**Kick-off: rotating chair for vestibular testing**

Balance clinics need a chair that turns a strapped-in patient about the vertical, in the dark, while eye movement is recorded. We expect to build 20 a year.

**Use**
- Patients up to 150 kg.
- Endless turning both ways: 400°/s centred, 300°/s with the patient shifted sideways, 200°/s² continuously.
- Nothing but the turning itself may tell the patient that the chair moves: no gear noise, no jerk at reversal.
- The operator must be able to bring either inner ear onto the spin axis, which takes at least 60 mm of shift each way.
- Head support adjustable over at least 130 mm.
- Electrode and goggle signals reach the console while the chair turns.
- Patient and operator can each stop it. The patient's stop survives a 200 N blow.

**Loads**
- At rest, unpowered, it holds 180 N m about the vertical.
- Footplate 1,500 N down; backrest 600 N and head support 200 N rearward; each armrest and handgrip 300 N down; each handgrip 400 N sideways.

**Room**
- Each site provides four M12 floor anchors on a 520 mm circle.
- Base within an 800 mm circle, and the chair's own parts within 650 mm of the axis, inside a clear circle of 900 mm radius.
- Seat top below 900 mm, overall height below 2.0 m.
- Mass without patient below 220 kg.
- 230 V single phase, 900 VA. Indoors, wiped daily with disinfectant, occasional spills. IEC 60601-1 applies.

**Cost**
Parts and labour below €30,000 a chair.

**Who makes it**
We are a small machine builder with our own workshop, assembly and test bay. Within reach are suppliers for castings, plastics, upholstery, electronics, sheet metal, printing, forgings, machining, coating and the usual catalogue parts.

## Design

## What 150 kg does at 400°/s

I assume the seated patient's centre of mass 0.17 m ahead of the axis and 0.95 m above the floor. At 7.0 rad/s it pulls outward with 150 × 48.7 × 0.17 = 1.24 kN. About the floor that makes 1.24 × 0.95 + 1.47 × 0.17 = 1.43 kN m.

A free-standing base at the 800 mm limit has its square of feet 283 mm from centre to edge. Chair and patient (315 kg, 3.09 kN) then resist with only 0.87 kN m, so it tips. I use the anchors: the worst comes when the pull points straight away from one of them, which then holds 1.43 / 0.52 − 3.09 / 4 = 2.0 kN. Each passes through a hollow levelling foot, so it clamps the foot and not the plate.

## Turning without a cue, shifting without a motor

Loaded inertia is about 12 kg m², an estimate to be tested. 200°/s² then takes 12 × 3.49 = 42 N m.

| Choice | Option | At the brief's limits | Result |
|---|---|---|---|
| Spin | Planetary gear, 10:1 | 4.2 N m at 667 rpm | Cheap; backlash and mesh noise are cues |
| | Belt, 5:1 | 8.4 N m at 333 rpm | Belt gives at reversal; motor stands beside the spindle |
| | Direct torque motor | 55 N m rated, 136 peak | Chosen |
| Shift | Motor on the slide | Power through the slip ring, another guarded motion | Loses on cost |
| | Handwheel and screw | 70 mm / 4 mm = 17.5 turns each way | Chosen |

## One spindle, bearings either side of the motor

The motor is flat, with a 250 mm stator and a 50 mm stack, which keeps the seat low. Two taper roller bearings (80 and 70 mm bore) sit back to back above and below it, middles 143 mm apart. The moment at the upper one is 1.24 × 0.57 + 0.25 = 0.96 kN m, or 6.7 kN across the pair. The Ø80 spindle with its 35 mm bore sees about 20 MPa.

Aluminium bearing housings grip the cups with 0.09 mm. A 60 K rise costs 11 × 10⁻⁶ × 60 × 125 = 0.08 mm, which leaves the larger cup 0.01 mm, less than its own tolerance. A tighter fit has to be worked out before release. On the 250 mm stator the same rise would cost 0.165 mm, so the motor housing is steel.

Below hang encoder, 180 N m spring-applied brake and slip ring. 400 N sideways on a handgrip, 0.39 m ahead of the axis, asks 157 N m.

## The cross slide

Two size-20 rails stand 120 mm apart. The patient's moment there is 1.24 × 0.40 + 0.25 = 0.75 kN m; 1,500 N on the footplate's front edge makes 1.5 × 0.54 = 0.81 kN m. With the weight, a front block then carries about 4 kN of its 17.8 kN. A self-locking Tr20 × 4 screw moves the carriage, its slit nut takes up play, and a clamp stops the screw from being knocked round. Bed and carriage in aluminium weigh 8 kg; in steel, 24 kg.

Risers and columns lift the chair's frame 74 mm above the carriage, so it passes over end plates and lock lever.

## Frame, arms and footplate

Two 30 × 30 × 3 tubes, each bent once, are seat bearer and back post in one. With 1,500 N on the footplate's front edge, the tubes see 1,500 × 0.46 / 2 / 2,483 mm³ = 139 MPa at the seat plate. A leg hanger of the same tube sees 1,500 × 0.187 / 2 / 2,483 mm³ = 56 MPa, or 113 MPa if one front corner takes everything.

The 30 × 10 arm bar sees 300 × 428 / 500 = 257 MPa where it leaves its pivot block, with the handgrip pressed at its top. That is above mild steel's yield, so the bar is quenched and tempered 42CrMo4. Sideways load puts about 255 MPa into the Ø20 trunnion, hence S355.

Armrests and footplate fold up for boarding. Disc springs hold them by friction between their stops.

## Materials and processes at 20 a year

| Pieces | Material | Process | What it asks of the shape |
|---|---|---|---|
| Floor plate, pedestal | S235 | Laser, roll, weld | Flat rings, one rolled shell |
| Spindle, hub, seal sleeve | C45 | Turn, mill; spindle and sleeve hardened and ground | Steps rising to a collar |
| Bearing housings | 6061-T6 | Turn from billet | Round, with flanges |
| Motor housing | S355 | Turn from hollow bar | Plain bore for the stator |
| Drum top | DC01 | Spin | Round, leaning walls |
| Drum panels | 5052 | Laser, roll | One curvature |
| Slide | 6061-T6 | Saw, mill; adapter, carriage and side bars anodised | Plate and bar sizes |
| Chair frame | S235 | Saw, bend, laser, weld | Box tube, flat lugs |
| Arm bars | 42CrMo4 | Bend, mill | One kink |
| Cushions | Plywood, foam, vinyl cloth | Rout, mould, staple | Draft, rounded edges |
| Amplifier box | DC01 | Laser, fold | Two folded pieces |

Spinning needs one mandrel; a press tool would not pay back over 20 tops a year.

Bought: motor, drive, bearings, seals, brake, encoder, slip ring, rails, screw, handwheel, belts, connectors, transformer and power supply.

## Wires across a joint that never stops

The slip ring has two 15 A earth ways and eighteen 2 A ways. Its leads rise through the spindle and run in a 16 × 11 groove under the bed to a terminal box. From there an 8 mm cable hangs in a slack loop that follows the slide to the electrode amplifier behind the backrest. The amplifier digitises behind a medical isolation barrier. The drive's power stage is fed through an isolating transformer.

The stop chain has two channels. It runs through belt buckle, patient's button, console and service button. Opening either channel makes the drive slow the chair at 200°/s², which takes 400 / 200 = 2.0 s from full speed. Delayed safety relays remove torque and drop the brake 2.5 s after the opening. Two separate sensors watch for overspeed and trip these relays without the delay.

## Assembly and service

1. Shrink cups and stator into their housings. Fit the upper bearing and its housing to the spindle, then shrink the rotor hub on and bond the magnets to it.
2. Lower the stator over the magnets on four 0.5 mm strips in the 0.6 mm gap. Fit the lower bearing, set the preload, draw the strips.
3. Add encoder, brake, slip ring and pedestal. Fit drive and electronics on the floor plate.
4. Fit drum cover, hub and slide, then frame, footplate, arms, cushions, headrest and leads.
5. Bolt the chair down in the test bay and test the stop chain, anchor on site, close the panels.

For service, each of the four drum panels comes off with four screws.

## Check against the brief

| Target | Verdict |
|---|---|
| 400 / 300°/s, 200°/s² | To be tested; 42 N m needed, 55 available |
| No cue | No gear or belt; to be tested |
| 60 mm shift | Met: 70 mm each way |
| Inner ear on the axis | Missed fore and aft: the ear sits about 75 mm ahead. The frame must stand 75 mm further back on its columns, with belt tubes and outriggers moved clear of the column screws, and leg hangers that lean out more to clear the drum |
| Head support, 130 mm | Met: 150 mm |
| Signals while turning | To be tested |
| Stops; 200 N blow | To be tested |
| Hold 180 N m | Missed: the brake is rated 180, so there is no reserve. A larger one must replace it; its room in the pedestal, its 24 V current and its harder stop have still to be worked out |
| Footplate 1,500 N | Met by calculation at the middle of the front edge: 139 MPa in S235. What a load on a front corner adds by twisting the two seat bearers has still to be worked out. On a front corner one hanger sees 113 of 235 MPa; a tube only 20 mm deep would see 201, too near the limit under a patient stepping up. If the moved frame's hangers lean out by another 75 mm, they see 1,500 × 262 / 2,483 = 158 MPa; to be tested |
| Backrest 600 N | Met by calculation: 86 of 235 MPa in the posts, pushed at 1.4 m |
| Head support 200 N | Strong enough (125 of 235 MPa in the band), but the plywood neck gives about 10 mm; to be tested |
| Arms 300 N down | To be tested: the hardened bar is safe at 257 of about 750 MPa, but the M8 stop screw under each arm takes 300 × 0.492 / 0.036 = 4.1 kN on the side of its head. Only preload keeps it from bending, and the tightening torque for that must be calculated first |
| Handgrip 400 N sideways | Met by calculation: the bar's two pins see 9.3 kN each, without help from screw friction. At 6 mm thick they stand 26.04 / 2 = 13.0 kN; 5 mm pins would stand only 8.8 kN; to be tested |
| 520 mm anchor circle | Met |
| Base, 800 mm | Met: 694 mm over the stop button |
| Swept radius, 650 mm | Met: 575 mm at full shift |
| Seat 900 mm, height 2.0 m | Met: 783 mm; 1,788 mm with headrest up |
| 220 kg | Estimated 165 kg, perhaps 20 more; to be weighed |
| 900 VA | To be tested; 55 N m at full speed is 384 W, before losses, the 24 V supply's 108 W and the drive's power factor, which the power budget must include |
| Wiping and spills | Vinyl, powder coat and a shaft seal on the drum top; to be tested |
| IEC 60601-1 | To be tested |
| €30,000 | Not costed; hand slide, spun top and laser-cut frame parts serve it |

Other trade-offs:
- A stop from 400°/s takes about 7.0 × 12 / 180 = 0.5 s, which is abrupt, and less with the larger brake. It is meant only for overspeed, a failed drive or lost power; for all other stops, delayed safety relays let the drive slow the chair before the brake drops. Overspeed and a fault shown by the drive trip the same relays and bypass their delay. A slowed stop from full speed still turns the chair by 400 × 2.0 / 2 = 400°, and a drive that fails without showing it meets the brake 2.5 s late. Both stops are to be tried with a dummy, the chair bolted down. Both remain open: the buyer must say how hard a patient may be stopped, and the overspeed controllers must also cut the delay when the speed doesn't fall, which they don't do yet.
- Toes overhang the footplate and sweep roughly 0.75 m, so the room's clear circle matters.
- The head pad's lowest centre is 750 mm above the seat, which is high for a short patient. I must ask the buyer how short patients may be; a lower pad needs a longer front leg on its band, and perhaps a slimmer backrest neck.

The model below has neither the moved frame, the larger brake nor the tighter bearing fit yet, and all three hold up its release.

design.py (build123d, millimetres) builds the pieces and their assembly, and ends with product, the parts list, where each made piece names the folder of its shop programs. Its other words: bodies: what moves as one, the first standing still; joins: how the copies of a body hold; joints: a tree, each at 0 in the pose drawn; after: joints that move first; holds_by: the pair that keeps a setting, or hand, or load; stops: copies that meet at the end of a range; couples: gears, screws, belts and cables; cables: drawn only; order: each copy with the way it comes from, and how far; show: about six seconds of the product at work; stands: false if it is held, hung or bolted down; mounted: what a wall, door or bench holds; carries: the load of its use; yearly: how many are made in a year; spec: the ratings, loads, sizes and flows of such a product; drives: what moves each axis; tools: tool points with their payload; unit: two parts of one bought reducer or screw. Part 1 of 5:

FILE: design.py
"""Rotating vestibular testing chair: a direct-drive spindle in a drum, a hand-set cross slide and an upholstered chair."""
import functools
import math
from bisect import bisect
from itertools import accumulate

from build123d import *


# Threads, holes and standard parts
PITCH = {3: 0.5, 4: 0.7, 5: 0.8, 6: 1, 8: 1.25, 10: 1.5}
CORE = {3: 2.5, 4: 3.3, 5: 4.2, 6: 5, 8: 6.8, 10: 8.5}
CLEAR = {3: 3.4, 4: 4.5, 5: 5.5, 6: 6.6, 8: 9, 10: 11}
COUNTERBORE = {4: 8, 5: 9.5, 6: 11, 8: 14}
CAP_HEAD = {3: (5.5, 2.5), 4: (7, 3), 5: (8.5, 4), 6: (10, 5), 8: (13, 6), 10: (16, 8)}  # ISO 4762: head, key
BUTTON_HEAD = {3: (5.7, 1.65, 2), 4: (7.6, 2.2, 2.5), 5: (9.5, 2.75, 3), 6: (10.5, 3.3, 4), 8: (14, 4.4, 5)}  # ISO 7380: head, height, key
STANDOFF_D, STANDOFF_H = 4.2, 10  # self-clinching M3
BOARD_T = 1.6
DOWEL_FIT = 0.02  # a dowel's hole is reamed so much under its size where it is pressed, and over where it slips
SLOT_FIT, SLOT_OVER = 0.05, 1  # the second of two locating holes is a slot, so much wider and longer than its dowel
CLINCH = {3: (4.2, 6.3, 1.5), 4: (5.4, 7.9, 2)}  # self-clinching nuts: hole, body, height
RIVET_NUT = {4: (6, 6.9, 0.5, 10, 4.5), 5: (7, 10, 1, 12, 5.5), 6: (9, 13, 1.5, 14, 6.5)}  # hole, head, its height, shank, thread
ARM_DISC, FOOT_DISC, DISCS = (25, 12.2, 1.5, 1.7), (25, 12.2, 0.9, 1.15), 3  # DIN 2093 A and B: outside, bore, thickness, height as fitted (2.05 and 1.6 free)
SPRING_PIN_D, SPRING_PIN_L, SPRING_PIN_WALL, SPRING_PIN_CHAMFER, SPRING_PIN_SLOT = 6, 20, 1.2, 1.2, 0.6  # ISO 8752, as fitted

# Floor plate
BASE_TURN = 10  # the cover's posts against the seat's centre line
FLOOR_D, FLOOR_T, FLOOR_TOP = 600, 15.88, 30
ANCHOR_PCD, ANCHOR_D, ANCHOR_TURN = 520, 14, -13  # M12 floor anchors, each through the bore of a levelling foot
JACK_D, JACK_PITCH, JACK_TOP = 24, 1.5, 44  # the hollow feet's thread
CONDUIT_D, CONDUIT_R = 110, 228  # floor conduit
AIR_D, AIR_R = 70, 243  # lets air in under the servo drive
DRIVE_TURN, REAR_TURN, TRANSFORMER_TURN, CONDUIT_TURN = 225, 135, 45, 315

# Drum cover
DRUM_R, DOME_T = 323, 1.9
DOME_RIM, SHOULDER_Z, SHOULDER_R, CROWN_Z = 298, 368, 50, 378
BOSS_R, BOSS_LEAN, BOSS_TOP, BOSS_EDGE = 143, 5, 420, 9
BOSS_HOLE = 96
POST_T, POST_ARC = 3.04, 19
SKIRT_FOOT, SKIRT_TOP = 4, 58
PANEL_T, PANEL_ARC, PANEL_FOOT, PANEL_TOP = 1.52, 78, 58.5, 302
PANEL_SCREW_ARC, PANEL_SCREW_Z, PANEL_HOLE = 37.25, (72, 288), 4
LUG_T, LUG_W, LUG_PCD, LUG_IN = 4.76, 50, 564, 264
HATCH_ARC, HATCH_FOOT, HATCH_TOP = 34, 72, 140  # opening to the connectors
VENTS, VENT_ARC, VENT_W, VENT_L, VENT_Z = 15, 3, 5, 55, 240

# Pedestal and housings
RING_T, RING_BORE, FOOT_RING_D, FOOT_PCD = 9.53, 220, 328, 306
SHELL_D, SHELL_T, PEDESTAL_TOP = 240, 4.76, 237
WINDOW_TURNS, WINDOW_ARC, WINDOW_FOOT, WINDOW_TOP = (60, 180, 300), 56, 50, 212
HOUSING_D, HOUSING_PCD, HOUSING_START, FLANGE_T, SPIGOT = 286, 268, 22.5, 16, 4
BOLTS = 8  # on each of the flanges
CLOSING_SCREWS, CLOSING_SINK = 4, 6.5  # the lower housing's own M6 screws, which shut the motor before it has its pedestal
FEELERS, FEELER_HOLE, FEELER_PLUG_L = 4, 12, 10  # holes over the air gap, for the 0.5 strips that keep the rotor off the stator until both bearings are in
MOTOR_FOOT, MOTOR_TOP, MOTOR_STEP = PEDESTAL_TOP + FLANGE_T, 345, 244
MOTOR_WAIST_D, MOTOR_FLANGE = 262, 24
LOWER_FOOT, LOWER_HUB_D, LOWER_CUP, LOWER_FACE = 208, 140, 249, 234
UPPER_CUP, UPPER_HUB_D, UPPER_TOP = 365, 156, 411
LEAD_HOLE, LEAD_R = 14, 100  # for the motor's cable
LOWER_BEARING, UPPER_BEARING = (70, 110, 25, 19), (80, 125, 29, 22)  # 32014 X and 32016 X: bore, outside, width, cup width
SEAL_W, LOWER_SEAL_Z, UPPER_SEAL_Z = 12, 209, 410

# Motor, spindle, brake and feedback
STATOR_D, STATOR_BORE, STACK, STACK_Z, WINDING_H, AIR_GAP, SLOTS, POLES = 250, 180, 50, 274, 13, 0.6, 36, 42
STATOR_SEAT = STATOR_D - 0.09  # a shrink fit of steel on steel, which is as tight warm as cold
STATOR_PIN, STATOR_KEYWAY = (6, 10), (6.1, 3.5)  # a dowel in the housing's wall, and the stack's keyway, which clocks the stator's lead to its hole
ROTOR_BORE, ROTOR_SEAT, ROTOR_FOOT, ROTOR_TOP = 150, 75, 268, 332
ROTOR_KEY, ROTOR_KEY_Z = (20, 12, 56, 7.5, 4.9), 300  # DIN 6885: width, height, length, depth in the shaft, in the hub
SPINDLE_FOOT, SPINDLE_TOP, NOSE_D, COLLAR_D, COLLAR_TOP = 99, 478, 90, 100, 412
SPINDLE_BORE, TAIL_BORE, TAIL_BORE_TOP = 35, 16, 200
LOWER_SEAT, UPPER_SEAT, SLIP_FIT = LOWER_BEARING[0] + 0.025, UPPER_BEARING[0] + 0.025, 0.06  # m6
CUP_PRESS, ROTOR_SHRINK = 0.09, 0.08  # shrink fits of aluminium on steel, which stay tight at 80 C
LOWER_CONE, UPPER_CONE = LOWER_CUP - LOWER_BEARING[2], UPPER_CUP + UPPER_BEARING[2]
SLEEVE_D, LOCKNUT_D, LOCKNUT_H = 85, 92, 12
THREAD_FOOT, THREAD_PITCH, RELIEF_Z, RELIEF_W, RELIEF_D = 192, 2, 209, 4, 67  # M70 x 2
SPEED_D, SPEED_T, SPEED_TEETH, SPEED_GAP = 112, 7.94, 12, (19.5, 6.5)  # the overspeed sensors' wheel; width and depth of its gaps, which are twice as wide as a tooth
SPEED_WEB, SPEED_RECESS = 3, LOCKNUT_D + 1  # the toothed rim hangs down round the locknut
SPEED_BORE, SPEED_PRESS = 78, 0.06  # it is pressed on the seal's sleeve
SPEED_Z = THREAD_FOOT + LOCKNUT_H
SLEEVE_FOOT = SPEED_Z + SPEED_WEB
ENCODER_D, ENCODER_BORE, ENCODER_H, ENCODER_RIM, ENCODER_TURN = 81.5, 40, 18, 10, 75
READER_FACE, READER_SIZE, READER_SCREWS = 41, (25, 35, 10), [(58, -14), (58, 14)]
READER_PIN, READER_PIN_Y, READER_PIN_DEEP = 3, 12, 8  # two dowels behind the reader set its air gap
SENSOR_FACE, SENSOR_NOSE, SENSOR_SIZE, SENSOR_SCREWS = SPEED_D / 2 + 1, (7, 3), (24, 20, 10), [(65, -6), (65, 6)]  # the nose's face is smaller than a tooth, and level with its middle
SENSOR_APART = 1.25 * 360 / SPEED_TEETH  # the two sensors switch a quarter of a pitch apart
PILLAR_D, PILLAR_H, PILLAR_PCD, PILLAR_SINK = 18, 60, 184, 8.5  # the heads of their screws are sunk, over the brake's flange
BRAKE_PLATE_D, BRAKE_PLATE_BORE, BRAKE_PLATE_T = 212, 86, 19.05
PILLAR_SPIGOT, PILLAR_SEAT = (13, 4), 4.5  # each end of a pillar stands in a bored seat
PILLAR_FOOT = LOWER_FACE - PILLAR_H
BRAKE_FACE = PILLAR_FOOT - BRAKE_PLATE_T
BRAKE_D, BRAKE_L, BRAKE_PCD, BRAKE_BORE, BRAKE_HUB, BRAKE_HUB_L = 190, 91, 170, 35, 56, 35
BRAKE_TURN = 30  # its screws stand between the pillars
BRAKE_FLANGE, BRAKE_DISC, BRAKE_ARMATURE, BRAKE_GAP, BRAKE_SLEEVE = 11, 13, 12, 0.3, 13
BRAKE_FLOAT, BRAKE_SPLINES = 2, (18, 4, 2)  # the disc slides on its hub: how far, and count, width and depth of the splines
BRAKE_SEAT = BRAKE_FACE - BRAKE_FLANGE + BRAKE_FLOAT
BRAKE_KEY, BRAKE_KEY_Z = (10, 8, 32, 5, 3.3), BRAKE_SEAT - BRAKE_HUB_L / 2
CIRCLIP = {12: (1, 11.5, 1.1, 3.3, 1.8), 35: (1.5, 33, 1.6, 5.6, 3.9), 75: (2.5, 72, 2.65, 8.4, 7)}  # DIN 471: thickness, groove, its width, lug, back
BRACKET_T, SLIP_D, SLIP_PCD, SLIP_FLANGE, SLIP_UP, SLIP_DOWN = 3.04, 25, 35, 2.4, 26, 18
SLIP_Z = BRAKE_FACE - BRAKE_L - BRACKET_T
DOG_D, DOG_Z, DOG_SLOT, DOG_OVER = 4, SPINDLE_FOOT + 3, 4.1, 2  # turns the slip ring; its slot runs on past it
HUB_D, HUB_FOOT = 160, 474
HUB_SPIGOT, HUB_PCD, NOSE_PCD, HUB_SEAT, DOWEL_DEEP = 80, 130, 62, 490, 16
V_RING_H, GROMMET_Z, GROMMET_SEAT = 11, 488, 42

# Electrics in the drum
TRAY_R, TRAY_W, TRAY_H, TRAY_T, TRAY_FLANGE = 200, 230, 250, 3.04, 34
TRAY_SCREWS = [(-90, -22), (90, -22)]  # across, back from the face
SERVO_AT, SERVO_SIZE, SERVO_SCREW = (78, 130), (50, 160, 85), 88
SERVO_PORTS = {"resistor": (1, 65, 40), "motor": (1, 35, 40), "encoder": (1, -10, 40), "mains": (1, -50, 40), "logic": (1, -50, 14), "supply": (-1, 66, 12),
               "control": (-1, -45, 45)}  # side, along, out
SUPPLY_AT, SUPPLY_SIZE, SUPPLY_HOLES = (-50, 180), (129, 97, 30), (105, 77)
RESISTOR_AT, RESISTOR_SIZE, RESISTOR_SCREW = (34, 150), (110, 36, 20), 62
CONTROL_AT, CONTROL_SIZE, CONTROL_HOLES = (-48, 72), (128, 104), (118, 94)
CONTROL_PLUGS = {"supply": (46, 43), "servo": (16, 43), "sensor 2": (-9, 43), "sensor 1": (-24, 43), "brake": (-42, 43), "thermal": (40, -2), "contactor": (58, -18),
                 "stop": (-47, -44), "console": (-27, -44), "computer": (-6, -44), "video": (10, -44), "chair": (36, -44)}
PORT_R, PORT_W, PORT_H, PORT_T, PORT_FLANGE, PORT_Z = 300, 200, 180, 1.9, 70, 76  # connector panel
PORT_SCREWS, INLET_AT, STOP_AT = [(-50, -58), (50, -58)], -62, 62
PORT_SOCKETS = {"computer": (-16, 91), "video": (-16, 61), "console": (16, PORT_Z)}
INLET_CUT, INLET_SCREW, SOCKET_HOLE, STOP_HOLE = (27.5, 47.5), 20, 16.2, 22.3  # IEC 60320 C14, M12 sockets, 22 mm button
FILTER_R, FILTER_SIZE, FILTER_SCREW = 195, (45, 52, 30), 35
LIMITER_TURN, LIMITER_SIZE, LIMITER_SCREW = 86, (60, 45, 30), 38  # inrush limiter
CONTACTOR_R, CONTACTOR_SIZE, CONTACTOR_FIXING = 205, (45, 58, 57), (35, 50)  # line contactor
CONTACTOR_FOOT, CONTACTOR_DECK, CONTACTOR_TERMINALS = 4, 42, (8.5, 22)  # the height of its terminals, their pitch, and each row's distance from the middle
TRANSFORMER_R, TRANSFORMER_D, TRANSFORMER_H, TRANSFORMER_SEAT = 240, 150, 70, 66
EARTH_AT, BOND_AT, BOND_TURNS = (200, -72), (190, 85), (110, 20, -50)  # the supply's earth; the bonds to tray, cover and connector panel
TRAY_EARTH, LUG_EARTH, PORT_EARTH, FRAME_EARTH = (32, 45), (304, -14), (40, 150), (-62, 0)
DRIVE_BOND_AT, DRIVE_BOND_TURNS, MOTOR_EARTH_AT = (127, -141), (222, 42), (325, MOTOR_TOP - MOTOR_FLANGE / 2)  # the bonds to slip ring and motor; angle and height on its housing

# Slide
BED_W, BED_L, BED_T, BED_FOOT = 190, 496, 25, 510
BED_TOP = BED_FOOT + BED_T
ADAPTER_L, ADAPTER_T, ADAPTER_SINK = 260, 12.7, 23
HUB_TOP = BED_FOOT - ADAPTER_T
BED_SCREWS, BED_SCREW_SINK, BED_DOWEL = [(32, 85), (32, 115)], 12, 100
DUCT_W, DUCT_H = 16, 11  # cable way under the bed
TRUNK_CLIP_Y, TRUNK_CLIP_Z, BED_EARTH_AT = -135, 528, (-78, 526)
BOX_AT, BOX_SIZE, BOX_WALL, BOX_SCREW, BOX_GLAND, BOX_EARTH = (15, 522), (70, 40, 28), 2, (42, -5), (10, 17), (4, 6)  # terminal box over the cable way's mouth
RAIL_X, RAIL_L, RAIL_W, RAIL_H, RAIL_SINK, RAIL_PITCH, RAIL_HOLES = 60, 470, 20, 17.5, 8.5, 60, 8  # size 20 profile rail
RAIL_GROOVE, RAIL_GROOVE_L, BLOCK_H, BLOCK_Y, BLOCK_HOLES = 2, 484, 30, 62, (32, 36)
RAIL_Z, RAIL_GROOVE_W = BED_TOP - RAIL_GROOVE, RAIL_W + 0.05
BAR_W, BAR_H, BAR_SCREW_Z = 12, 22, 548
TRAVEL, LEAD, TICK = 70, 4, 5
END_T, END_H, END_CORNER = 20, 82, 6
END_SCREW, END_DOWEL = (72, 521), (85, 519)
SCREW_Z, SCREW_D = 554, 20
JOURNAL, BALL_OD, BALL_W, END_BORE, SCREW_COLLAR = 12, 28, 8, 22, 16  # 6001
TAIL_FLOAT = 3  # the far bearing stands so far off its pocket's floor, and slides in it
END_FACE = BED_L / 2 + END_T
CAP_D, CAP_T, CAP_PCD = 54, 10, 40
WHEEL_D, WHEEL_SEAT, WHEEL_L, CRANK_R, CRANK_D, CRANK_L, CRANK_TURN = 92, 283, 32, 36, 18, 50, 200
WHEEL_KEY = (4, 4, 20, 2.5, 1.8)
LOCK_BACK, LOCK_FRONT, LOCK_H, LOCK_T, LOCK_SCREW, LOCK_SLIT, LOCK_SLIT_END = -24, 26, 42, 16, 17, 1.6, -12
LOCK_BORE, LOCK_CORNER = JOURNAL + 0.03, 3
NUT_W, NUT_L, NUT_H, NUT_HOLES = 66, 40, 32, (48, 14)
NUT_LEAF, NUT_SLIT, NUT_WEB, NUT_SET = 6, 1.5, 3, (20, -8)  # two set screws spread the slit end of the nut until the thread has no play
BUFFER_D, BUFFER_H, BUFFER_X = 20, 20, 22
BUFFER_Y = NUT_L / 2 + TRAVEL + BUFFER_D / 2
CARRIAGE_W, CARRIAGE_L, CARRIAGE_T, CARRIAGE_Z = 180, 214, 25, RAIL_Z + BLOCK_H
CHANNEL_W, CARRIAGE_SINK = 72, 10
POINTER_Y, POINTER_W, POINTER_H, POINTER_T, POINTER_SCREWS = -72, 14, 28, 1.9, (14, 22)
RISER_BACK, RISER_FRONT, RISER_W, RISER_H = -88, 78, 44, 40
COLUMN_X, COLUMN_Y, COLUMN_D, COLUMN_H = 60, 85, 32, 34
COLUMN_SPIGOT = (18, 3)
RISER_Z = CARRIAGE_Z + CARRIAGE_T
COLUMN_TOP = RISER_Z + RISER_H + COLUMN_H

# Chair frame
PLATE_T, PLATE_BACK, PLATE_FRONT, PLATE_W = 7.94, -76, 80, 210
FRAME_Z = COLUMN_TOP + PLATE_T
TUBE, WALL, TUBE_CORNER = 30, 3, 4
TUBE_Z, DECK = FRAME_Z + TUBE / 2, FRAME_Z + TUBE
FRAME_FRONT, FRAME_HALF = 370, 140
MAIN_Y, MAIN_BEND, POST_X, POST_TOP = 50, 90, -165, 1302
OUTRIGGER_X, OUTRIGGER_SCREW, FRONT_SCREW = 155, 100, 80
BELT_TUBE_X, BELT_Y, BELT_BOLT = 10, 210, (-22, 686)
FLAT_TUBE, CROSS_H, ACCESS_D = 20, 40, 12
CROSS_X = POST_X + TUBE / 2 + FLAT_TUBE / 2
CROSS_HALF, LOW_CROSS_Z, ARM_CROSS_Z, TOP_CROSS_Z = 175, 860, 1005, 1278
LOW_CROSS_SCREW, ARM_CROSS_SCREW, TOP_CROSS_SCREW = 130, 150, 18
BACK_CLIP_Y, ARM_CLIP_Y, STRAP_Y, LOW_STRAP_Y = -80, 185, 145, -122
LEG_X, LEG_LEAN, LEG_PANEL_T, LEG_PANEL_L, LEG_STRAP_Z = 369, 4, 1.9, 362, -180
FOOT_PIVOT, FOOT_DROOP, FOOT_T, FOOT_W, FOOT_FRONT, FOOT_CORNER, MAT_T = (11, -379), 6, 6.35, 277, 136, 20, 2
FOOT_TAIL, KNUCKLE_D, FOOT_PIN, FOOT_SHOULDER, FOOT_LUG_T, FOOT_LUG_R, MAT_BACK, FOOT_FOLD = 33, 20, 12, 30, 6.35, 14, 16, 80
FOOT_SHIMS, SHIM_T = 2, 1  # a side; from 0 to 4 of shims are picked to suit the welded frame's width

# Cushions: plan corners (along, half width, radius), and height over the board's underside
VINYL, PLY, PAD_DRAFT, PIPING = 1, 12, 2, 3
HEM, REBATE, STAPLE, STAPLE_PITCH = 12, 2, (12.8, 8, 0.65, 0.95), 90  # the hem lies in a rebate under the board; crown, leg and wire of a staple
SEAT_X, SEAT_PLAN = 168, [(-236, 203, 50), (236, 209, 45)]
SEAT_PANEL_T, SEAT_H = 5, 78  # the black panel's edge shows under the cushion
BACK_PANEL_T, BACK_Z = 3, 1183
BACK_X = CROSS_X + FLAT_TUBE / 2 + BACK_PANEL_T
BACK_PLAN = [(-400, 176, 55), (-260, 205, 500), (0, 215, 600), (135, 196, 110), (212, 101, 70), (370, 88, 250), (442, 66, 38)]
CALF_Z, CALF_PLAN = -182, [(-145, 140, 14), (145, 140, 14)]
CALF_NUTS = (160, 140)
HEAD_Z, HEAD_PLAN = 1533, [(-35, 0, 120), (-58, 84, 28), (50, 82, 46)]  # hollowed for the neck
HEAD_NUTS = (-10, 24)
TEE_HOLE = 7.7
PLUG_PAD, PLUG_PAD_AT, PLUG_PAD_LEAN = (25, 50, 1.5), (-103, -204.6, 1254), 8  # hook-and-loop patch that the leads' plugs are parked on

# Headrest and neck
BAND_T, BAND_W, BAND_TOP, BAND_FRONT, BAND_NOSE = 4.76, 60, 1633, -73.5, 39
BAND_FOOT, BAND_CHIN, BAND_PIN_Z, BAND_SLOT, HEAD_TRAVEL = 1315, 1500, 1480, 6.8, 150
BAND_SLOT_L = HEAD_TRAVEL + 6.1
NECK_Z, NECK_H, NECK_HALF, NECK_LEG, NECK_T = 1512, 90, 102, 50, 3.04
NECK_WOOD_Y, NECK_SINK = 50, 8.2
NECK_BACK = BACK_X - BACK_PANEL_T - NECK_T
CLAMP_W, CLAMP_T, CLAMP_SCREW_Y, CLAMP_SCREW_Z = 172, 12, 68, (1478, 1510)
CLAMP_GRIP, BAND_PLAY = 0.26, 0.8  # the channel is shallower than the band
CHEEK_T, CHEEK_BACK, CHEEK_W, CHEEK_STEP, CHEEK_TOP, CHEEK_SCREW_X, CHEEK_SCREW_Z = 4.76, -110, 30, 1464, 1557, -97, (1482, 1544)
GUIDE_X, GUIDE_Z, GUIDE_R, GUIDE_WALL, GUIDE_W = -104, 1450, 40, 9, 15.88
PEG_X, PEG_Z, PEG_D, PEG_L = -92, 1460, 5, 30
# The electrode leads are long enough for the far side of the face; their slack hangs in this loop beside the amplifier
ELECTRODE_SLACK = [(-188, -80, 1440), (-190, -58, 1425), (-190, -56, 1340), (-190, -56, 1265), (-190, -40, 1245), (-190, -24, 1265), (-188, -28, 1360), (-178, -60, 1440)]

# Armrests, measured along the arm from its pivot
ARM_PIVOT, ARM_Y, ARM_DROOP, ARM_FOLD = (-100, 1016), 250, 4, 96
KNUCKLE_R, KNUCKLE_L, KNUCKLE_STEP = 16, 64, 24
ARM_PIN, ARM_SHOULDER, ARM_STACK, THRUST_D, THRUST_T = 12, 12, 40, 32, 1  # the shoulder screw's head bears so far out from the bracket
TRUNNION_D, TRUNNION_HEAD, KNUCKLE_BORE = 19.94, (26, 4), 20
KNUCKLE_W = ARM_STACK - THRUST_T - DISCS * ARM_DISC[3]
ARM_FACE = ARM_Y - KNUCKLE_W / 2 - THRUST_T
ARM_BRACKET = [(-155, 980, 6), (-46, 980, 20), (-46, 1047, 26), (-155, 1047, 18)]
ARM_BRACKET_T = 12.7  # for 400 N sideways on the handle
ARM_STOPS = (36, 20)  # where the stop screws meet the knuckle, down and up
ARM_BAR_W, ARM_BAR_T, ARM_KINK_AT, ARM_KINK, ARM_KINK_R, ARM_TIP, ARM_TIP_R = 30, 10, 422, 18, 30, 29, 12
ARM_UNDER = KNUCKLE_R - ARM_BAR_T
ARM_BAR_SCREWS, ARM_PAD_SCREWS = (35, 54), (-90, 90)
ARM_BAR_PIN_Y = 9.5  # two spring pins between those screws keep the bar from slewing on the knuckle
ARM_PAD_X, ARM_PAD, ARM_PAD_SKIRT = 256, (280, 54, 33), 7
PAD_PLATE, PAD_PLATE_AHEAD = (276, 26, 6.35), 13  # its tongue shows in front of the pad
HANDLE_AT, HANDLE_FOOT_D, HANDLE_TOP_D, HANDLE_L, HANDLE_STEM, HANDLE_STEP = 18, 16, 24, 114, 28, 1
HAND_X, HAND_BLOCK, HAND_BLOCK_CORNER, HAND_Y, HAND_BOX, HAND_CAP = 403, (18, 80, 30), 2, 210, (40, 34, 50), 14
HAND_LIP, HAND_CHANNEL = 5, ARM_BAR_W + 0.4  # the arm bar lies between two lips, so that a blow on the button can't turn the block
HAND_POCKET, HAND_CORNER, HAND_FLOOR, HAND_CAP_SCREW, HAND_BOX_SCREW, HAND_BUTTON, HAND_CABLE = (26, 28), 8, 5, 16.5, 9.5, 16, 11

# Electrode amplifier
AMP_Y, AMP_SIZE, AMP_T, AMP_SEAM = -114, (92, 165, 72), 1.52, 24
AMP_TAB_H, AMP_LID_SCREW, AMP_MOUNT, AMP_SOCKET, AMP_SMALL_SOCKET = 46, (42, 38), (44, 20), (22, 36), 57
AMP_BOARD, AMP_HOLES = (76, 124), (64, 108)
AMP_PLUGS = {"electrodes": (-8, 52), "goggles": (24, -27), "trunk": (-10, -52), "hand": (18, -52), "buckle": (12, -42)}
PATIENT_HOLE, SMALL_HOLE = 14.2, 10.2  # the touch-proof socket, and the buckle's M8 socket
CODINGS = {"A8": (8, 0), "A12": (12, 0), "B5": (5, 180), "X8": (8, 45)}  # M12 to IEC 61076-2: pins, angle of the key; no plug fits another's socket

# Webbing: points of the middle line, and the way across it
WEB_W, WEB_T, WEB_GAP = 48, 1.4, 0.8  # width, thickness, and the air between two layers
LAP_BELT = [(-22, 210.7, 712, 1, 0, 0), (-22, 211, 745, 1, 0, 0), (-23, 207, 772, 1, 0, 0), (-25, 188, 781, 1, 0, 0), (-29, 130, 789, 1, 0, -0.4), (-30, 40, 797, 1, 0, -0.9),
            (-26, -50, 800, 1, 0, -1.1), (-8, -130, 802, 1, 0, -1), (6, -180, 804, 1, 0, -0.9)]
LAP_TAIL = [(13, -179, 811, 1, 0, -0.9), (42, -125, 801, 1, -0.4, -0.6), (66, -50, 792, 1, -0.2, -0.25), (72, 25, 787, 1, 0.05, -0.1), (60, 110, 783, 1, 0.2, 0), (44, 182, 779, 1, 0.2, 0),
            (40, 205, 770, 1, 0.1, 0), (40, 209, 745, 1, 0, 0), (40, 209, 715, 1, 0, 0)]
SHOULDER_STRAP = [(-152.2, 145, 1302, 0, 1, 0), (-148, 147, 1335, 0, 1, -0.2), (-133, 152, 1364, 0, 1, -0.7), (-100, 155, 1365, 0, 1, -0.85), (-62, 162, 1356, 0, 1, -0.8), (-34, 176, 1324, 0, 1, -0.6),
                  (-19, 187, 1277, 0, 1, -0.2), (-18, 190, 1225, 0, 1, 0), (-19, 191, 1180, 0, 1, 0), (-22, 192, 1155, 0, 1, 0)]
SHOULDER_TAIL = [(-160, 138, 1310, 0, 1, -0.2), (-165, 120, 1230, 0, 1, 0), (-162, 102, 1100, 0, 1, 0), (-157, 100, 1000, 0, 1, 0), (-156, 100, 900, 0, 1, 0), (-156, 100, 815, 0, 1, 0)]
LOW_STRAP = [(x, LOW_STRAP_Y, z, 0, 1, 0) for x, z in ((-152.2, 980), (-153, 930), (-155, 870), (-158, 818))]
RIGHT_LEG_STRAP = [(-7, -0.7, -15, 1, 0, 0), (-22, -7, -55, 1, 0, 0), (-36, -26, -110, 1, 0.1, 0), (-56, -52, -180, 1, 0.3, 0), (-72, -74, -245, 1, 0.5, 0), (-70, -85, -328, 1, 0.6, 0)]
LEFT_LEG_STRAP = [(6, 0.7, -15, 1, 0, 0), (20, 5, -50, 1, 0, 0), (28, 10, -95, 1, 0, 0), (22, 14, -150, 1, 0, 0), (6, 24, -220, 1, 0, 0)]
BUCKLE_LEAN, SHOULDER_FOLD, LEG_FOLD = 13, 285, 255  # so much of each strap lies doubled back on it
TIES = [((-152, -192, 607), (0, 0, 1)), ((-153, -168, 680), (0, 0.55, 1))]  # where the earth lead is tied to the chair's cable, and the way that they run
LEAD_D = 4.5  # that lead, in its sheath
CABLE_TIE_BUNDLE = 12  # diameter of the bundle that it is drawn round, squeezed from 12.5
CABLE_TIE_W = 2.5  # strap width
CABLE_TIE_T = 1  # strap thickness
CABLE_TIE_HEAD_L = 5  # head length, along the strap
CABLE_TIE_HEAD_W = 4.7  # width over all, across the head or its screw eye
CABLE_TIE_HEAD_H = 3.6  # head height, outward from the bundle
CABLE_TIE_HOLE = 0  # screw hole in the eye, 0 without one
CABLE_TIE_EYE_T = 0  # thickness of the eye, 0 without one

LOW = (Align.CENTER, Align.CENTER, Align.MIN)
HIGH = (Align.CENTER, Align.CENTER, Align.MAX)
FLIP = Rot(180, 0, 0)
UPRIGHT = Plane((0, 0, 0), x_dir=(0, 0, 1), z_dir=(1, 0, 0)).location
FORWARD, BACKWARD = Plane.YZ.location, Plane((0, 0, 0), x_dir=(0, -1, 0), z_dir=(-1, 0, 0)).location
TO_RIGHT, TO_LEFT = Rot(90, 0, 0), Plane((0, 0, 0), x_dir=(-1, 0, 0), z_dir=(0, 1, 0)).location
SIDES = (-1, 1)
OUTWARD = {-1: TO_RIGHT, 1: TO_LEFT}


def sin(angle):
    return math.sin(math.radians(angle))


def cos(angle):
    return math.cos(math.radians(angle))


def tan(angle):
    return math.tan(math.radians(angle))


def ring(diameter, count, start=0, z=0):
    return [Rot(0, 0, start + 360 * k / count) * Pos(diameter / 2, 0, z) for k in range(count)]


def corners(x, y, z=0):
    return [Pos(a * x, b * y, z) for a in SIDES for b in SIDES]


def grid(size, z=0):
    return corners(size[0] / 2, size[1] / 2, z)


def radial(turn, radius, z):
    return Rot(0, 0, turn) * Pos(radius, 0, z) * FORWARD


# Frames of the sub-assemblies
BASE = Rot(0, 0, BASE_TURN)
DRIVE, REAR = BASE * Rot(0, 0, DRIVE_TURN), BASE * Rot(0, 0, REAR_TURN)
TRAY, PORT = DRIVE * radial(0, TRAY_R, FLOOR_TOP), REAR * radial(0, PORT_R, FLOOR_TOP)
CONTROL = TRAY * Pos(*CONTROL_AT, STANDOFF_H - TRAY_T)
TRANSFORMER = BASE * Rot(0, 0, TRANSFORMER_TURN) * Pos(TRANSFORMER_R, 0, FLOOR_TOP)
FILTER = REAR * Pos(FILTER_R, 0, FLOOR_TOP)
LIMITER = BASE * Rot(0, 0, LIMITER_TURN) * Pos(FILTER_R, 0, FLOOR_TOP)
CONTACTOR = BASE * Pos(CONTACTOR_R, 0, FLOOR_TOP)
READER_TURN, SENSOR_TURN = WINDOW_TURNS[0], WINDOW_TURNS[2]
SENSOR_TURNS = [SENSOR_TURN + side * SENSOR_APART / 2 for side in SIDES]
BRAKE, SLIP = DRIVE * Rot(0, 0, BRAKE_TURN) * Pos(0, 0, BRAKE_FACE) * FLIP, DRIVE * Rot(0, 0, BRAKE_TURN) * Pos(0, 0, SLIP_Z)
SCREW = Pos(0, 0, SCREW_Z) * TO_RIGHT
BOX, BED_EARTH = Pos(-BED_W / 2, *BOX_AT) * BACKWARD, Pos(-BED_W / 2, *BED_EARTH_AT) * BACKWARD
LOCK = SCREW * Pos(0, 0, -END_FACE - LOCK_T)
LEVER = Pos(LOCK_SCREW, END_FACE + LOCK_T / 2, SCREW_Z + LOCK_H / 2) * Rot(0, 0, 45)
POINTER = Pos(CARRIAGE_W / 2, POINTER_Y, BED_TOP + BAR_H + 1) * FORWARD
LEG = Pos(LEG_X, 0, FRAME_Z) * Rot(0, -LEG_LEAN, 0)
FOOT = LEG * Pos(FOOT_PIVOT[0], 0, FOOT_PIVOT[1]) * Rot(0, LEG_LEAN + FOOT_DROOP, 0)
SEAT = Pos(SEAT_X, 0, DECK + SEAT_PANEL_T)
BACK = Pos(BACK_X, 0, BACK_Z) * UPRIGHT
CALF = LEG * Pos(LEG_PANEL_T, 0, CALF_Z) * UPRIGHT
HEAD = Pos(BAND_FRONT + BAND_T, 0, HEAD_Z) * UPRIGHT
CLAMP = Pos(NECK_BACK - CLAMP_GRIP, 0, NECK_Z) * BACKWARD
ARM = {side: Pos(ARM_PIVOT[0], side * ARM_Y, ARM_PIVOT[1]) * Rot(0, ARM_DROOP, 0) for side in SIDES}
TIP = Pos(ARM_KINK_AT, 0, ARM_UNDER + ARM_BAR_T / 2 - ARM_KINK_R) * Rot(0, ARM_KINK, 0) * Pos(0, 0, ARM_KINK_R)
HAND = ARM[1] * Pos(HAND_X + HAND_BLOCK[0], HAND_Y - ARM_Y, ARM_UNDER - HAND_BLOCK[2] / 2) * FORWARD
AMP = Pos(CROSS_X - FLAT_TUBE / 2, AMP_Y, TOP_CROSS_Z) * BACKWARD
BUCKLE = Pos(BELT_BOLT[0], -BELT_Y, BELT_BOLT[1]) * Rot(0, BUCKLE_LEAN, 0) * TO_RIGHT

# Hole patterns that two pieces share
HOUSING_HOLES, CLOSING_HOLES = ring(HOUSING_PCD, BOLTS, HOUSING_START), ring(HOUSING_PCD, CLOSING_SCREWS)
FEELER_HOLES = ring(STATOR_BORE - AIR_GAP, FEELERS, 180 / FEELERS)
STATOR_PIN_AT = radial(READER_TURN, STATOR_D / 2 - STATOR_KEYWAY[1] + 0.5, STACK_Z + STACK / 2)
PILLARS, BRAKE_HOLES, SLIP_HOLES = ring(PILLAR_PCD, 3), ring(BRAKE_PCD, 3), ring(SLIP_PCD, 3, -BRAKE_TURN)
NOSE_DOWEL, *NOSE_HOLES = ring(NOSE_PCD, 8, 90)
HUB_HOLES, HUB_DOWEL = ring(HUB_PCD, BOLTS, HOUSING_START), Pos(HUB_PCD / 2, 0)
BED_HOLES = [place for x, y in BED_SCREWS for place in corners(x, y)]
BED_DOWELS = [Pos(0, side * BED_DOWEL) for side in SIDES]
RAIL_STATIONS = [(k - (RAIL_HOLES - 1) / 2) * RAIL_PITCH for k in range(RAIL_HOLES)]
RAIL_SCREWS = [Pos(side * RAIL_X, y) for side in SIDES for y in RAIL_STATIONS]
BLOCK_SCREWS = [block * hole for block in corners(RAIL_X, BLOCK_Y) for hole in grid(BLOCK_HOLES)]
BUFFERS = [Pos(BUFFER_X, side * BUFFER_Y) for side in SIDES]
CAP_HOLES, COLUMNS = ring(CAP_PCD, 4, 45), corners(COLUMN_X, COLUMN_Y)
LOCK_HOLES = CAP_HOLES[1:3]
ENDS = [Pos(0, side * BED_L / 2, BED_FOOT) * OUTWARD[side] for side in SIDES]
END_HOLES = [Pos(side * END_SCREW[0], END_SCREW[1] - BED_FOOT) for side in SIDES]
END_DOWELS = [Pos(side * END_DOWEL[0], END_DOWEL[1] - BED_FOOT) for side in SIDES]
BAR_HOLES = [Pos(side * (BED_W - BAR_W) / 2, BAR_SCREW_Z - BED_FOOT) for side in SIDES]
PANEL_TURNS = [REAR_TURN + 90 * k for k in range(4)]
PANEL_HOLES = [radial(side * PANEL_SCREW_ARC, DRUM_R + PANEL_T, z - PANEL_FOOT) for side in SIDES for z in PANEL_SCREW_Z]
TRAY_FEET = [Pos(u, TRAY_T, n) * Rot(-90, 0, 0) for u, n in TRAY_SCREWS]
PORT_FEET = [Pos(u, PORT_T, n) * Rot(-90, 0, 0) for u, n in PORT_SCREWS]
SERVO_HOLES = [Pos(*SERVO_AT) * Pos(0, side * SERVO_SCREW) for side in SIDES]
RESISTOR_HOLES = [Pos(*RESISTOR_AT) * Pos(0, side * RESISTOR_SCREW) for side in SIDES]
FILTER_HOLES = [Pos(0, side * FILTER_SCREW) for side in SIDES]
LIMITER_HOLES = [Pos(0, side * LIMITER_SCREW) for side in SIDES]
CONTACTOR_HOLES = [Pos(side * CONTACTOR_FIXING[0] / 2, side * CONTACTOR_FIXING[1] / 2) for side in SIDES]
BOX_HOLES = [Pos(side * BOX_SCREW[0], BOX_SCREW[1]) for side in SIDES]
READER_PINS = [Rot(0, 0, READER_TURN) * Pos(READER_FACE + READER_SIZE[0] + READER_PIN / 2, side * READER_PIN_Y) for side in SIDES]
NUT_SETS = [Pos(side * NUT_SET[0], NUT_L / 2, NUT_SET[1]) * TO_LEFT for side in SIDES]
INLET_HOLES = [Pos(INLET_AT + side * INLET_SCREW, PORT_Z) for side in SIDES]
SEAT_NUTS = [Pos(x - SEAT_X, side * y) for x, y in ((OUTRIGGER_X, OUTRIGGER_SCREW), (FRAME_FRONT - TUBE / 2, FRONT_SCREW)) for side in SIDES]
BACK_NUTS = [Pos(z - BACK_Z, side * y) for z, y in ((LOW_CROSS_Z, LOW_CROSS_SCREW), (ARM_CROSS_Z, ARM_CROSS_SCREW), (TOP_CROSS_Z, TOP_CROSS_SCREW)) for side in SIDES]
CLAMP_NUTS = [Pos(z - BACK_Z, side * CLAMP_SCREW_Y) for z in CLAMP_SCREW_Z for side in SIDES]
CLAMP_HOLES = [Pos(side * CLAMP_SCREW_Y, z - NECK_Z) for z in CLAMP_SCREW_Z for side in SIDES]
NECK_WOOD = [Pos(NECK_Z + NECK_H / 4 - BACK_Z, side * NECK_WOOD_Y) for side in SIDES]
ARM_STOP_HOLES = [Rot(0, 0, -ARM_DROOP) * Pos(ARM_STOPS[0], -KNUCKLE_R - CAP_HEAD[8][0] / 2), Rot(0, 0, ARM_FOLD - ARM_DROOP) * Pos(ARM_STOPS[1], KNUCKLE_R + CAP_HEAD[8][0] / 2)]
ARM_BAR_PINS = [Pos(sum(ARM_BAR_SCREWS) / 2, side * ARM_BAR_PIN_Y) for side in SIDES]
GUIDE_HOLES = [Rot(0, 0, turn) * Pos(GUIDE_R - GUIDE_WALL / 2, 0) for turn in (200, 250)]
HAND_KNOB = Pos(HAND_X + HAND_BLOCK[0] / 2, 0)
AMP_SOCKETS = [Pos(a * AMP_SOCKET[0], b * AMP_SIZE[1] / 2, AMP_SOCKET[1]) * Rot(-90 * b, 0, 0) for b in (1, -1) for a in SIDES]
AMP_SOCKETS.append(Pos(0, -AMP_SIZE[1] / 2, AMP_SMALL_SOCKET) * Rot(90, 0, 0))
AMP_LID_HOLES = [Pos(a * AMP_SIZE[0] / 2, b * AMP_LID_SCREW[0], AMP_LID_SCREW[1]) * Rot(0, 90 * a, 0) for a in SIDES for b in SIDES]
LEG_STRAPS = [LEG * Pos(-FLAT_TUBE / 2, side * (FRAME_HALF + RIVET_NUT[5][2]), LEG_STRAP_Z) for side in SIDES]
TRUNK_CLIP = Plane((-BED_W / 2, TRUNK_CLIP_Y, TRUNK_CLIP_Z), x_dir=(0, 0, 1), z_dir=(-1, 0, 0)).location
BACK_CLIP = Plane((CROSS_X - FLAT_TUBE / 2 - RIVET_NUT[4][2], BACK_CLIP_Y, LOW_CROSS_Z), x_dir=(0, 1, 0), z_dir=(-1, 0, 0)).location
ARM_CLIP = Plane((CROSS_X - FLAT_TUBE / 2 - RIVET_NUT[4][2], ARM_CLIP_Y, ARM_CROSS_Z), x_dir=(0, 0, 1), z_dir=(-1, 0, 0)).location


# ---------------------------------------------------------------- features and sketches
def drilled(d, depth):
    """A hole that goes down from each current location."""
    Cylinder(d / 2, depth, align=HIGH, mode=Mode.SUBTRACT)


def tapped(d, depth):
    """A blind thread, with its tap drill three pitches deeper."""
    drilled(d, depth)
    drilled(CORE[d], depth + 3 * PITCH[d])


def counterbored(d, sink, depth):
    drilled(COUNTERBORE[d], sink)
    drilled(CLEAR[d], depth)


def countersunk(hole, mouth, depth):
    Cone(hole / 2, mouth / 2, (mouth - hole) / 2, align=HIGH, mode=Mode.SUBTRACT)
    drilled(hole, depth)


def dowel_slot(d, depth):
    """The room of a slot for a dowel: long in x, and going down from z = 0."""
    with BuildPart(mode=Mode.PRIVATE) as slot:
        with BuildSketch():
            SlotCenterToCenter(SLOT_OVER, d + SLOT_FIT)
        extrude(amount=-depth)
    return slot.part


def figure(*points, plane=Plane.XY):
    """A polygon; a third number rounds that corner."""
    with BuildSketch(plane) as sketch:
        Polygon(*[p[:2] for p in points], align=None)
        for x, y, radius in [p for p in points if len(p) > 2]:
            fillet(sketch.vertices().sort_by_distance((x, y, 0))[0], radius)
    return sketch.sketch


def strip(thick, *points, plane):
    """Section of bent sheet, which lies to the left of the line; a third number is the inside radius of that bend."""
    ways = [(Vector(b[:2]) - Vector(a[:2])).normalized() for a, b in zip(points, points[1:])]
    near, far = [], []
    for p, a, b in zip(points, ways[:1] + ways, ways + ways[-1:]):
        shift = Vector(-a.Y - b.Y, a.X + b.X) * (thick / (1 + a.dot(b)))
        left = a.cross(b).Z > 0
        near.append((p[0], p[1], *[r + thick * left for r in p[2:]]))
        far.append((p[0] + shift.X, p[1] + shift.Y, *[r + thick * (not left) for r in p[2:]]))
    return figure(*near, *far[::-1], plane=plane)


def stepped(foot, outside, inside=(), edge=0.5):
    """Half section of a turned piece, from its foot up: (diameter, height at which it ends). Outer corners are chamfered."""
    def flank(steps):
        levels = [foot, *[z for _, z in steps]]
        return [Vector(d / 2, z - foot) for (d, _), a, b in zip(steps, levels, levels[1:]) for z in (a, b)]
    points = flank(outside) + flank(inside or [(0, outside[-1][1])])[::-1]
    outer = [b for a, b, c in zip(points[-1:] + points, points, points[1:] + points[:1]) if b.X and (b - a).cross(c - b).Z > 0 and min((b - a).length, (c - b).length) > 2 * edge]
    with BuildSketch(Plane.XZ) as sketch:
        Polygon(*[(p.X, p.Y) for p in points], align=None)
        chamfer([sketch.vertices().sort_by_distance(p)[0] for p in outer], edge)
    return sketch.sketch


def band(r0, r1, z0, z1, turn=0):
    """Half section of a ring, at that angle about z."""
    return figure((r0, z0), (r1, z0), (r1, z1), (r0, z1), plane=Plane.XZ.rotated((0, 0, turn)))


def rolled_window(radius, arc, z0, z1, corner, turn=0):
    """The room of a window in a rolled wall."""
    with BuildPart(mode=Mode.PRIVATE) as window:
        revolve(band(radius - 8, radius + 8, z0, z1, turn - arc / 2), Axis.Z, arc)
        fillet([e for e in window.edges().filter_by(GeomType.LINE) if abs((e % 0).Z) < 0.5], corner)
    return window.part


def box_section(w, h, plane):
    with BuildSketch(plane) as sketch:
        RectangleRounded(w, h, TUBE_CORNER)
        RectangleRounded(w - 2 * WALL, h - 2 * WALL, TUBE_CORNER - WALL, mode=Mode.SUBTRACT)
    return sketch.sketch


def keyseat(key, radius, z):
    """Sketch of a DIN 6885 keyseat on its floor, facing +x."""
    with BuildSketch(Plane.YZ.offset(radius - key[3])) as sketch:
        with Locations((0, z)):
            SlotOverall(key[2], key[0], rotation=90)
    return sketch.sketch


def hexagon(flats, z):
    with BuildSketch(Plane.XY.offset(z)) as sketch:
        RegularPolygon(flats / 2, 6, major_radius=False)
    return sketch.sketch


def annulus(bore, outside, height, edge=0):
    with BuildPart() as part:
        Cylinder(outside / 2, height, align=LOW)
        if edge:
            chamfer(part.edges().filter_by(GeomType.CIRCLE), edge)
        Hole(bore / 2)
    return part.part


# ---------------------------------------------------------------- standard parts
def shank(d, length):
    return figure((0, 0), (0, -length), (d / 2 - 0.1 * d, -length), (d / 2, 0.1 * d - length), (d / 2, 0), plane=Plane.XZ)


@functools.cache
def make_cap_screw(d, length):
    head, key = CAP_HEAD[d]
    with BuildPart() as screw:
        Cylinder(head / 2, d, align=LOW)
        chamfer(screw.edges().group_by(Axis.Z)[-1], 0.09 * d)
        extrude(hexagon(key, d), -0.55 * d, mode=Mode.SUBTRACT)
        revolve(shank(d, length), Axis.Z)
    return screw.part


@functools.cache
def make_button_screw(d, length):
    head, height, key = BUTTON_HEAD[d]
    with BuildPart() as screw:
        revolve(figure((0, 0), (head / 2, 0), (head / 2, 0.6 * height, 0.6 * height), (0.62 * key, height), (0, height), plane=Plane.XZ), Axis.Z)
        extrude(hexagon(key, height), -0.6 * height, mode=Mode.SUBTRACT)
        revolve(shank(d, length), Axis.Z)
    return screw.part


@functools.cache
def make_sunk_screw(d, length, head):
    with BuildPart() as screw:
        Cone(d / 2, head / 2, (head - d) / 2, align=HIGH)
        revolve(shank(d, length), Axis.Z)
        extrude(hexagon(0.6 * d, 0), -0.4 * d, mode=Mode.SUBTRACT)
    return screw.part


def make_set_screw(d, length):
    with BuildPart() as screw:
        revolve(shank(d, length), Axis.Z)
        extrude(hexagon(d / 2, 0), -0.55 * d, mode=Mode.SUBTRACT)
    return screw.part


def make_hexagon_bolt(d, length, flats, height):
    with BuildPart() as bolt:
        extrude(hexagon(flats, 0), height)
        revolve(shank(d, length), Axis.Z)
    return bolt.part


def make_nut(d, flats, height):
    with BuildPart() as nut:
        extrude(hexagon(flats, 0), height)
        Hole(d / 2)
    return nut.part


def make_shoulder_screw(d, length, thread, thread_length, head, height):
    """ISO 7379; the shoulder's end is on z = 0."""
    with BuildPart() as screw:
        revolve(stepped(0, [(d, length), (head, length + height)], edge=0.4), Axis.Z)
        extrude(hexagon(d / 2, length + height), -0.6 * height, mode=Mode.SUBTRACT)
        revolve(shank(thread, thread_length), Axis.Z)
    return screw.part


def make_lock_nut(d, flats, height, collar):
    """ISO 10511, with a nylon insert."""
    with BuildPart() as nut:
        extrude(hexagon(flats, 0), height)
        with Locations((0, 0, height)):
            Cone(0.47 * flats, 0.4 * flats, collar, align=LOW)
        Hole(d / 2)
    return nut.part


def make_clinch_nut(d):
    hole, body, height = CLINCH[d]
    with BuildPart() as nut:
        Cylinder(body / 2, height, align=LOW)
        Cylinder(hole / 2, 0.9, align=HIGH)
        Hole(d / 2)
    return nut.part


def make_stud(d, length):
    """Self-clinching; its flush head is on z = 0."""
    with BuildPart() as stud:
        Cylinder(d / 2, length, align=LOW)
        chamfer(stud.edges().group_by(Axis.Z)[-1], 0.12 * d)
    return stud.part


def make_rivet_nut(d):
    """The head's face is on z = 0. The collar that setting folds up behind the wall is left off"""
    hole, head, height, length, thread = RIVET_NUT[d]
    with BuildPart() as nut:
        Cylinder(head / 2, height, align=HIGH)
        Cylinder(hole / 2 - 0.05, height + length, align=HIGH)
        Hole(d / 2)
        drilled(0.8 * hole, height + length - thread)
    return nut.part


def make_disc_spring(size):
    """As fitted; its outer edge stands on z = 0."""
    outside, bore, thick, height = size
    with BuildPart() as disc:
        revolve(figure((outside / 2, 0), (outside / 2, thick), (bore / 2, height), (bore / 2, height - thick), plane=Plane.XZ), Axis.Z)
    return disc.part


def disc_stack(size, shoulder):
    """Places of the discs under a shoulder screw's head, every second one turned over."""
    height = size[3]
    return [Pos(0, 0, shoulder - (DISCS - k - k % 2) * height) * Rot(180 * (k % 2), 0, 0) for k in range(DISCS)]


def make_thumb_screw(d, length, head, height):
    with BuildPart() as screw:
        revolve(stepped(0, [(head / 2, height - 5), (head, height)], edge=0.6), Axis.Z)
        with Locations(*ring(head, 24, z=height)):
            Box(0.9, 0.9, 5, rotation=(0, 0, 45), align=HIGH, mode=Mode.SUBTRACT)  # knurl
        revolve(shank(d, length), Axis.Z)
    return screw.part


@functools.cache
def make_dowel(d, length):
    with BuildPart() as pin:
        revolve(stepped(0, [(d, length)], edge=0.1 * d), Axis.Z)
    return pin.part


def make_spring_pin():
    """It runs down from z = 0, and its slot faces -y."""
    with BuildPart() as pin:
        with Locations((0, 0, -SPRING_PIN_L / 2)):
            Cylinder(SPRING_PIN_D / 2, SPRING_PIN_L)
            chamfer(pin.edges().filter_by(GeomType.CIRCLE), SPRING_PIN_CHAMFER, 0.5 * SPRING_PIN_WALL)
            Cylinder(SPRING_PIN_D / 2 - SPRING_PIN_WALL, SPRING_PIN_L, mode=Mode.SUBTRACT)
        with Locations((0, -SPRING_PIN_D / 2, -SPRING_PIN_L / 2)):
            Box(SPRING_PIN_SLOT, SPRING_PIN_D, SPRING_PIN_L, mode=Mode.SUBTRACT)
    return pin.part


def make_key(key):
    with BuildPart() as part:
        extrude(keyseat(key, key[3], 0), key[1])
    return part.part


def make_circlip(d):
    thick, groove, _, lug, back = CIRCLIP[d]
    with BuildPart() as clip:
        with BuildSketch():
            with Locations((0, 0.2 * back)):
                Circle(groove / 2 + 0.8 * back)
            Rectangle(2.4 * lug, groove / 2 + lug, align=(Align.CENTER, Align.MAX))
            Circle(groove / 2 + lug, mode=Mode.INTERSECT)
            Circle(groove / 2, mode=Mode.SUBTRACT)
            Rectangle(0.8 * lug, d, align=(Align.CENTER, Align.MAX), mode=Mode.SUBTRACT)
            with Locations(*[(side * 0.8 * lug, -math.sqrt((groove / 2 + 0.55 * lug) ** 2 - (0.8 * lug) ** 2)) for side in SIDES]):
                Circle(0.18 * lug, mode=Mode.SUBTRACT)  # for the pliers
        extrude(amount=thick)
    return clip.part


def make_tee_nut():
    """The prongs, which sink into the plywood, are left off"""
    with BuildPart() as nut:
        Cylinder(9.5, 1.3, align=LOW)
        Cylinder(TEE_HOLE / 2, 7.7, align=HIGH)
        Hole(3)
    return nut.part

def make_tube_plug(w, h):
    """The thin ribs, which fold against the tube's wall, are left off"""
    with BuildPart() as plug:
        with BuildSketch():
            RectangleRounded(w, h, TUBE_CORNER)
        extrude(amount=4)
        fillet(plug.faces().sort_by(Axis.Z)[-1].edges(), 1.6)
        with BuildSketch():
            RectangleRounded(w - 2 * WALL, h - 2 * WALL, TUBE_CORNER - WALL)
            Rectangle(w - 2 * WALL - 4, h - 2 * WALL - 4, mode=Mode.SUBTRACT)
        extrude(amount=-13)
    return plug.part


def make_cable_bush(hole, length):
    """Grips an 8 mm cable; its flange lies on z = 0, and a rib presses into the hole."""
    with BuildPart() as bush:
        revolve(stepped(-length, [(hole, -5), (1.03 * hole, -2), (hole, 0), (hole + 4, 1.5)], [(8, 1.5)], edge=0.4), Axis.Z)
    return Pos(0, 0, -length) * bush.part


def make_blanking_plug(hole, length):
    """Its head lies on z = 0, and a rib presses into the hole."""
    with BuildPart() as plug:
        revolve(stepped(-length, [(hole, -5), (1.03 * hole, -2), (hole, 0), (hole + 4, 1.5)], edge=0.4), Axis.Z)
    return Pos(0, 0, -length) * plug.part


def make_p_clip():
    """For an 8 mm cable, whose axis lies 12 from the screw; the screw is on z."""
    with BuildPart() as clip:
        with BuildSketch(Plane.XZ):
            with Locations((-12, 5.2)):
                Circle(5.2)
            Polygon((-12, 0), (5, 0), (5, 2.4), (-12, 2.4), align=None)
            with Locations((-12, 5.2)):
                Circle(4, mode=Mode.SUBTRACT)
        extrude(amount=5, both=True)
        Hole(2.2)
    return clip.part


# ---------------------------------------------------------------- floor plate and pedestal
def make_floor_plate():
    back = BASE.inverse()
    with BuildPart() as plate:
        Cylinder(FLOOR_D / 2, FLOOR_T, align=HIGH)
        Hole(RING_BORE / 2)
        with Locations(*ring(2 * CONDUIT_R, 1, CONDUIT_TURN)):
            Hole(CONDUIT_D / 2)
        with Locations(*ring(2 * AIR_R, 1, DRIVE_TURN)):
            Hole(AIR_D / 2)
        threads = {JACK_D: ring(ANCHOR_PCD, 4, ANCHOR_TURN),
                   8: [*ring(FOOT_PCD, BOLTS, DRIVE_TURN), *ring(LUG_PCD, 4), back * TRANSFORMER],
                   6: [*[back * TRAY * foot for foot in TRAY_FEET], *[back * PORT * foot for foot in PORT_FEET]],
                   5: [*[back * REAR * Pos(*at) for at in (EARTH_AT, BOND_AT)], back * DRIVE * Pos(*DRIVE_BOND_AT)],
                   4: [*[back * FILTER * hole for hole in FILTER_HOLES], *[back * LIMITER * hole for hole in LIMITER_HOLES], *[back * CONTACTOR * hole for hole in CONTACTOR_HOLES]]}
        for d, places in threads.items():
            with Locations(*[(p.position.X, p.position.Y) for p in places]):
                Hole(d / 2)
    return plate.part


def make_levelling_foot():
    """Hollow: the anchor's nut bears on its top and clamps it to the floor, without loading the plate."""
    with BuildPart() as foot:
        revolve(figure((0, 0), (30, 0), (30, 5), (16, 10), (JACK_D / 2, 10), (JACK_D / 2, JACK_TOP), (0, JACK_TOP), plane=Plane.XZ), Axis.Z)
        extrude(hexagon(19, JACK_TOP), 8)
        Hole(ANCHOR_D / 2)
    return foot.part


def make_foot_ring():
    with BuildPart() as plate:
        Cylinder(FOOT_RING_D / 2, RING_T, align=LOW)
        Hole(RING_BORE / 2)
        with Locations(*ring(FOOT_PCD, BOLTS)):
            Hole(CLEAR[8] / 2)
        with Locations(*HOUSING_HOLES):
            Hole(COUNTERBORE[8] / 2)  # lets a driver reach the housing screws
    return plate.part


def make_pedestal_shell():
    foot = FLOOR_TOP + RING_T
    with BuildPart() as shell:
        revolve(band(SHELL_D / 2 - SHELL_T, SHELL_D / 2, 0, PEDESTAL_TOP - RING_T - foot), Axis.Z)
        for turn in WINDOW_TURNS:
            add(rolled_window(SHELL_D / 2, WINDOW_ARC, WINDOW_FOOT - foot, WINDOW_TOP - foot, 12, turn), mode=Mode.SUBTRACT)
    return shell.part


def make_top_ring():
    with BuildPart() as plate:
        Cylinder(HOUSING_D / 2 + 2, RING_T, align=LOW)
        Hole(RING_BORE / 2)
        with Locations(*HOUSING_HOLES):
            Hole(CLEAR[8] / 2)
    return plate.part


# ---------------------------------------------------------------- spin axis
def make_lower_housing():
    top = MOTOR_FOOT + SPIGOT
    with BuildPart() as housing:
        revolve(stepped(LOWER_FOOT, [(LOWER_HUB_D, LOWER_FACE), (RING_BORE - 1, PEDESTAL_TOP), (HOUSING_D, MOTOR_FOOT), (MOTOR_STEP - 0.08, top)],
                        [(LOWER_BEARING[1] - CUP_PRESS, LOWER_CUP), (LOWER_BEARING[1] - 10, top)], edge=1), Axis.Z)
        with Locations(*HOUSING_HOLES):
            Hole(CLEAR[8] / 2)
        with Locations(*[hole * Pos(0, 0, PEDESTAL_TOP - LOWER_FOOT) * FLIP for hole in CLOSING_HOLES]):
            counterbored(6, CLOSING_SINK, FLANGE_T)
        with Locations(*[place * Pos(0, 0, LOWER_FACE - LOWER_FOOT) * FLIP for place in PILLARS]):
            drilled(PILLAR_SPIGOT[0], PILLAR_SEAT)
            drilled(8, top - LOWER_FACE)
        with Locations(*ring(2 * LEAD_R, 1, READER_TURN)):
            Hole(LEAD_HOLE / 2)
        with Locations(*[Rot(0, 0, turn) * Pos(*hole) * FLIP for turn in SENSOR_TURNS for hole in SENSOR_SCREWS]):
            tapped(3, 10)
    return housing.part


def make_motor_housing():
    """Of steel, so that it grows as the stator does; it is warmed to 130 C and shrunk on."""
    with BuildPart() as housing:
        revolve(stepped(MOTOR_FOOT, [(HOUSING_D, MOTOR_TOP)], [(MOTOR_STEP, STACK_Z), (STATOR_SEAT, MOTOR_TOP)], edge=1), Axis.Z)
        revolve(band(MOTOR_WAIST_D / 2, HOUSING_D / 2, MOTOR_FLANGE, MOTOR_TOP - MOTOR_FOOT - MOTOR_FLANGE), Axis.Z, mode=Mode.SUBTRACT)
        with Locations(*[hole * end for hole in HOUSING_HOLES for end in (FLIP, Pos(0, 0, MOTOR_TOP - MOTOR_FOOT))]):
            tapped(8, 17)
        with Locations(*[hole * FLIP for hole in CLOSING_HOLES]):
            tapped(6, 13)
        with Locations(Pos(0, 0, -MOTOR_FOOT) * STATOR_PIN_AT * FLIP):
            drilled(STATOR_PIN[0] - DOWEL_FIT, HOUSING_D / 2)
        with Locations(radial(MOTOR_EARTH_AT[0], HOUSING_D / 2, MOTOR_EARTH_AT[1] - MOTOR_FOOT)):
            tapped(5, 11)
    return housing.part


def make_upper_housing():
    with BuildPart() as housing:
        revolve(stepped(MOTOR_TOP - SPIGOT, [(STATOR_SEAT - 0.05, MOTOR_TOP), (HOUSING_D, MOTOR_TOP + FLANGE_T), (UPPER_HUB_D, UPPER_TOP)],
                        [(UPPER_BEARING[1] - 11, UPPER_CUP), (UPPER_BEARING[1] - CUP_PRESS, UPPER_TOP)], edge=1), Axis.Z)
        with Locations(*HOUSING_HOLES):
            Hole(CLEAR[8] / 2)
        with Locations(*FEELER_HOLES):
            Hole(FEELER_HOLE / 2)
    return housing.part
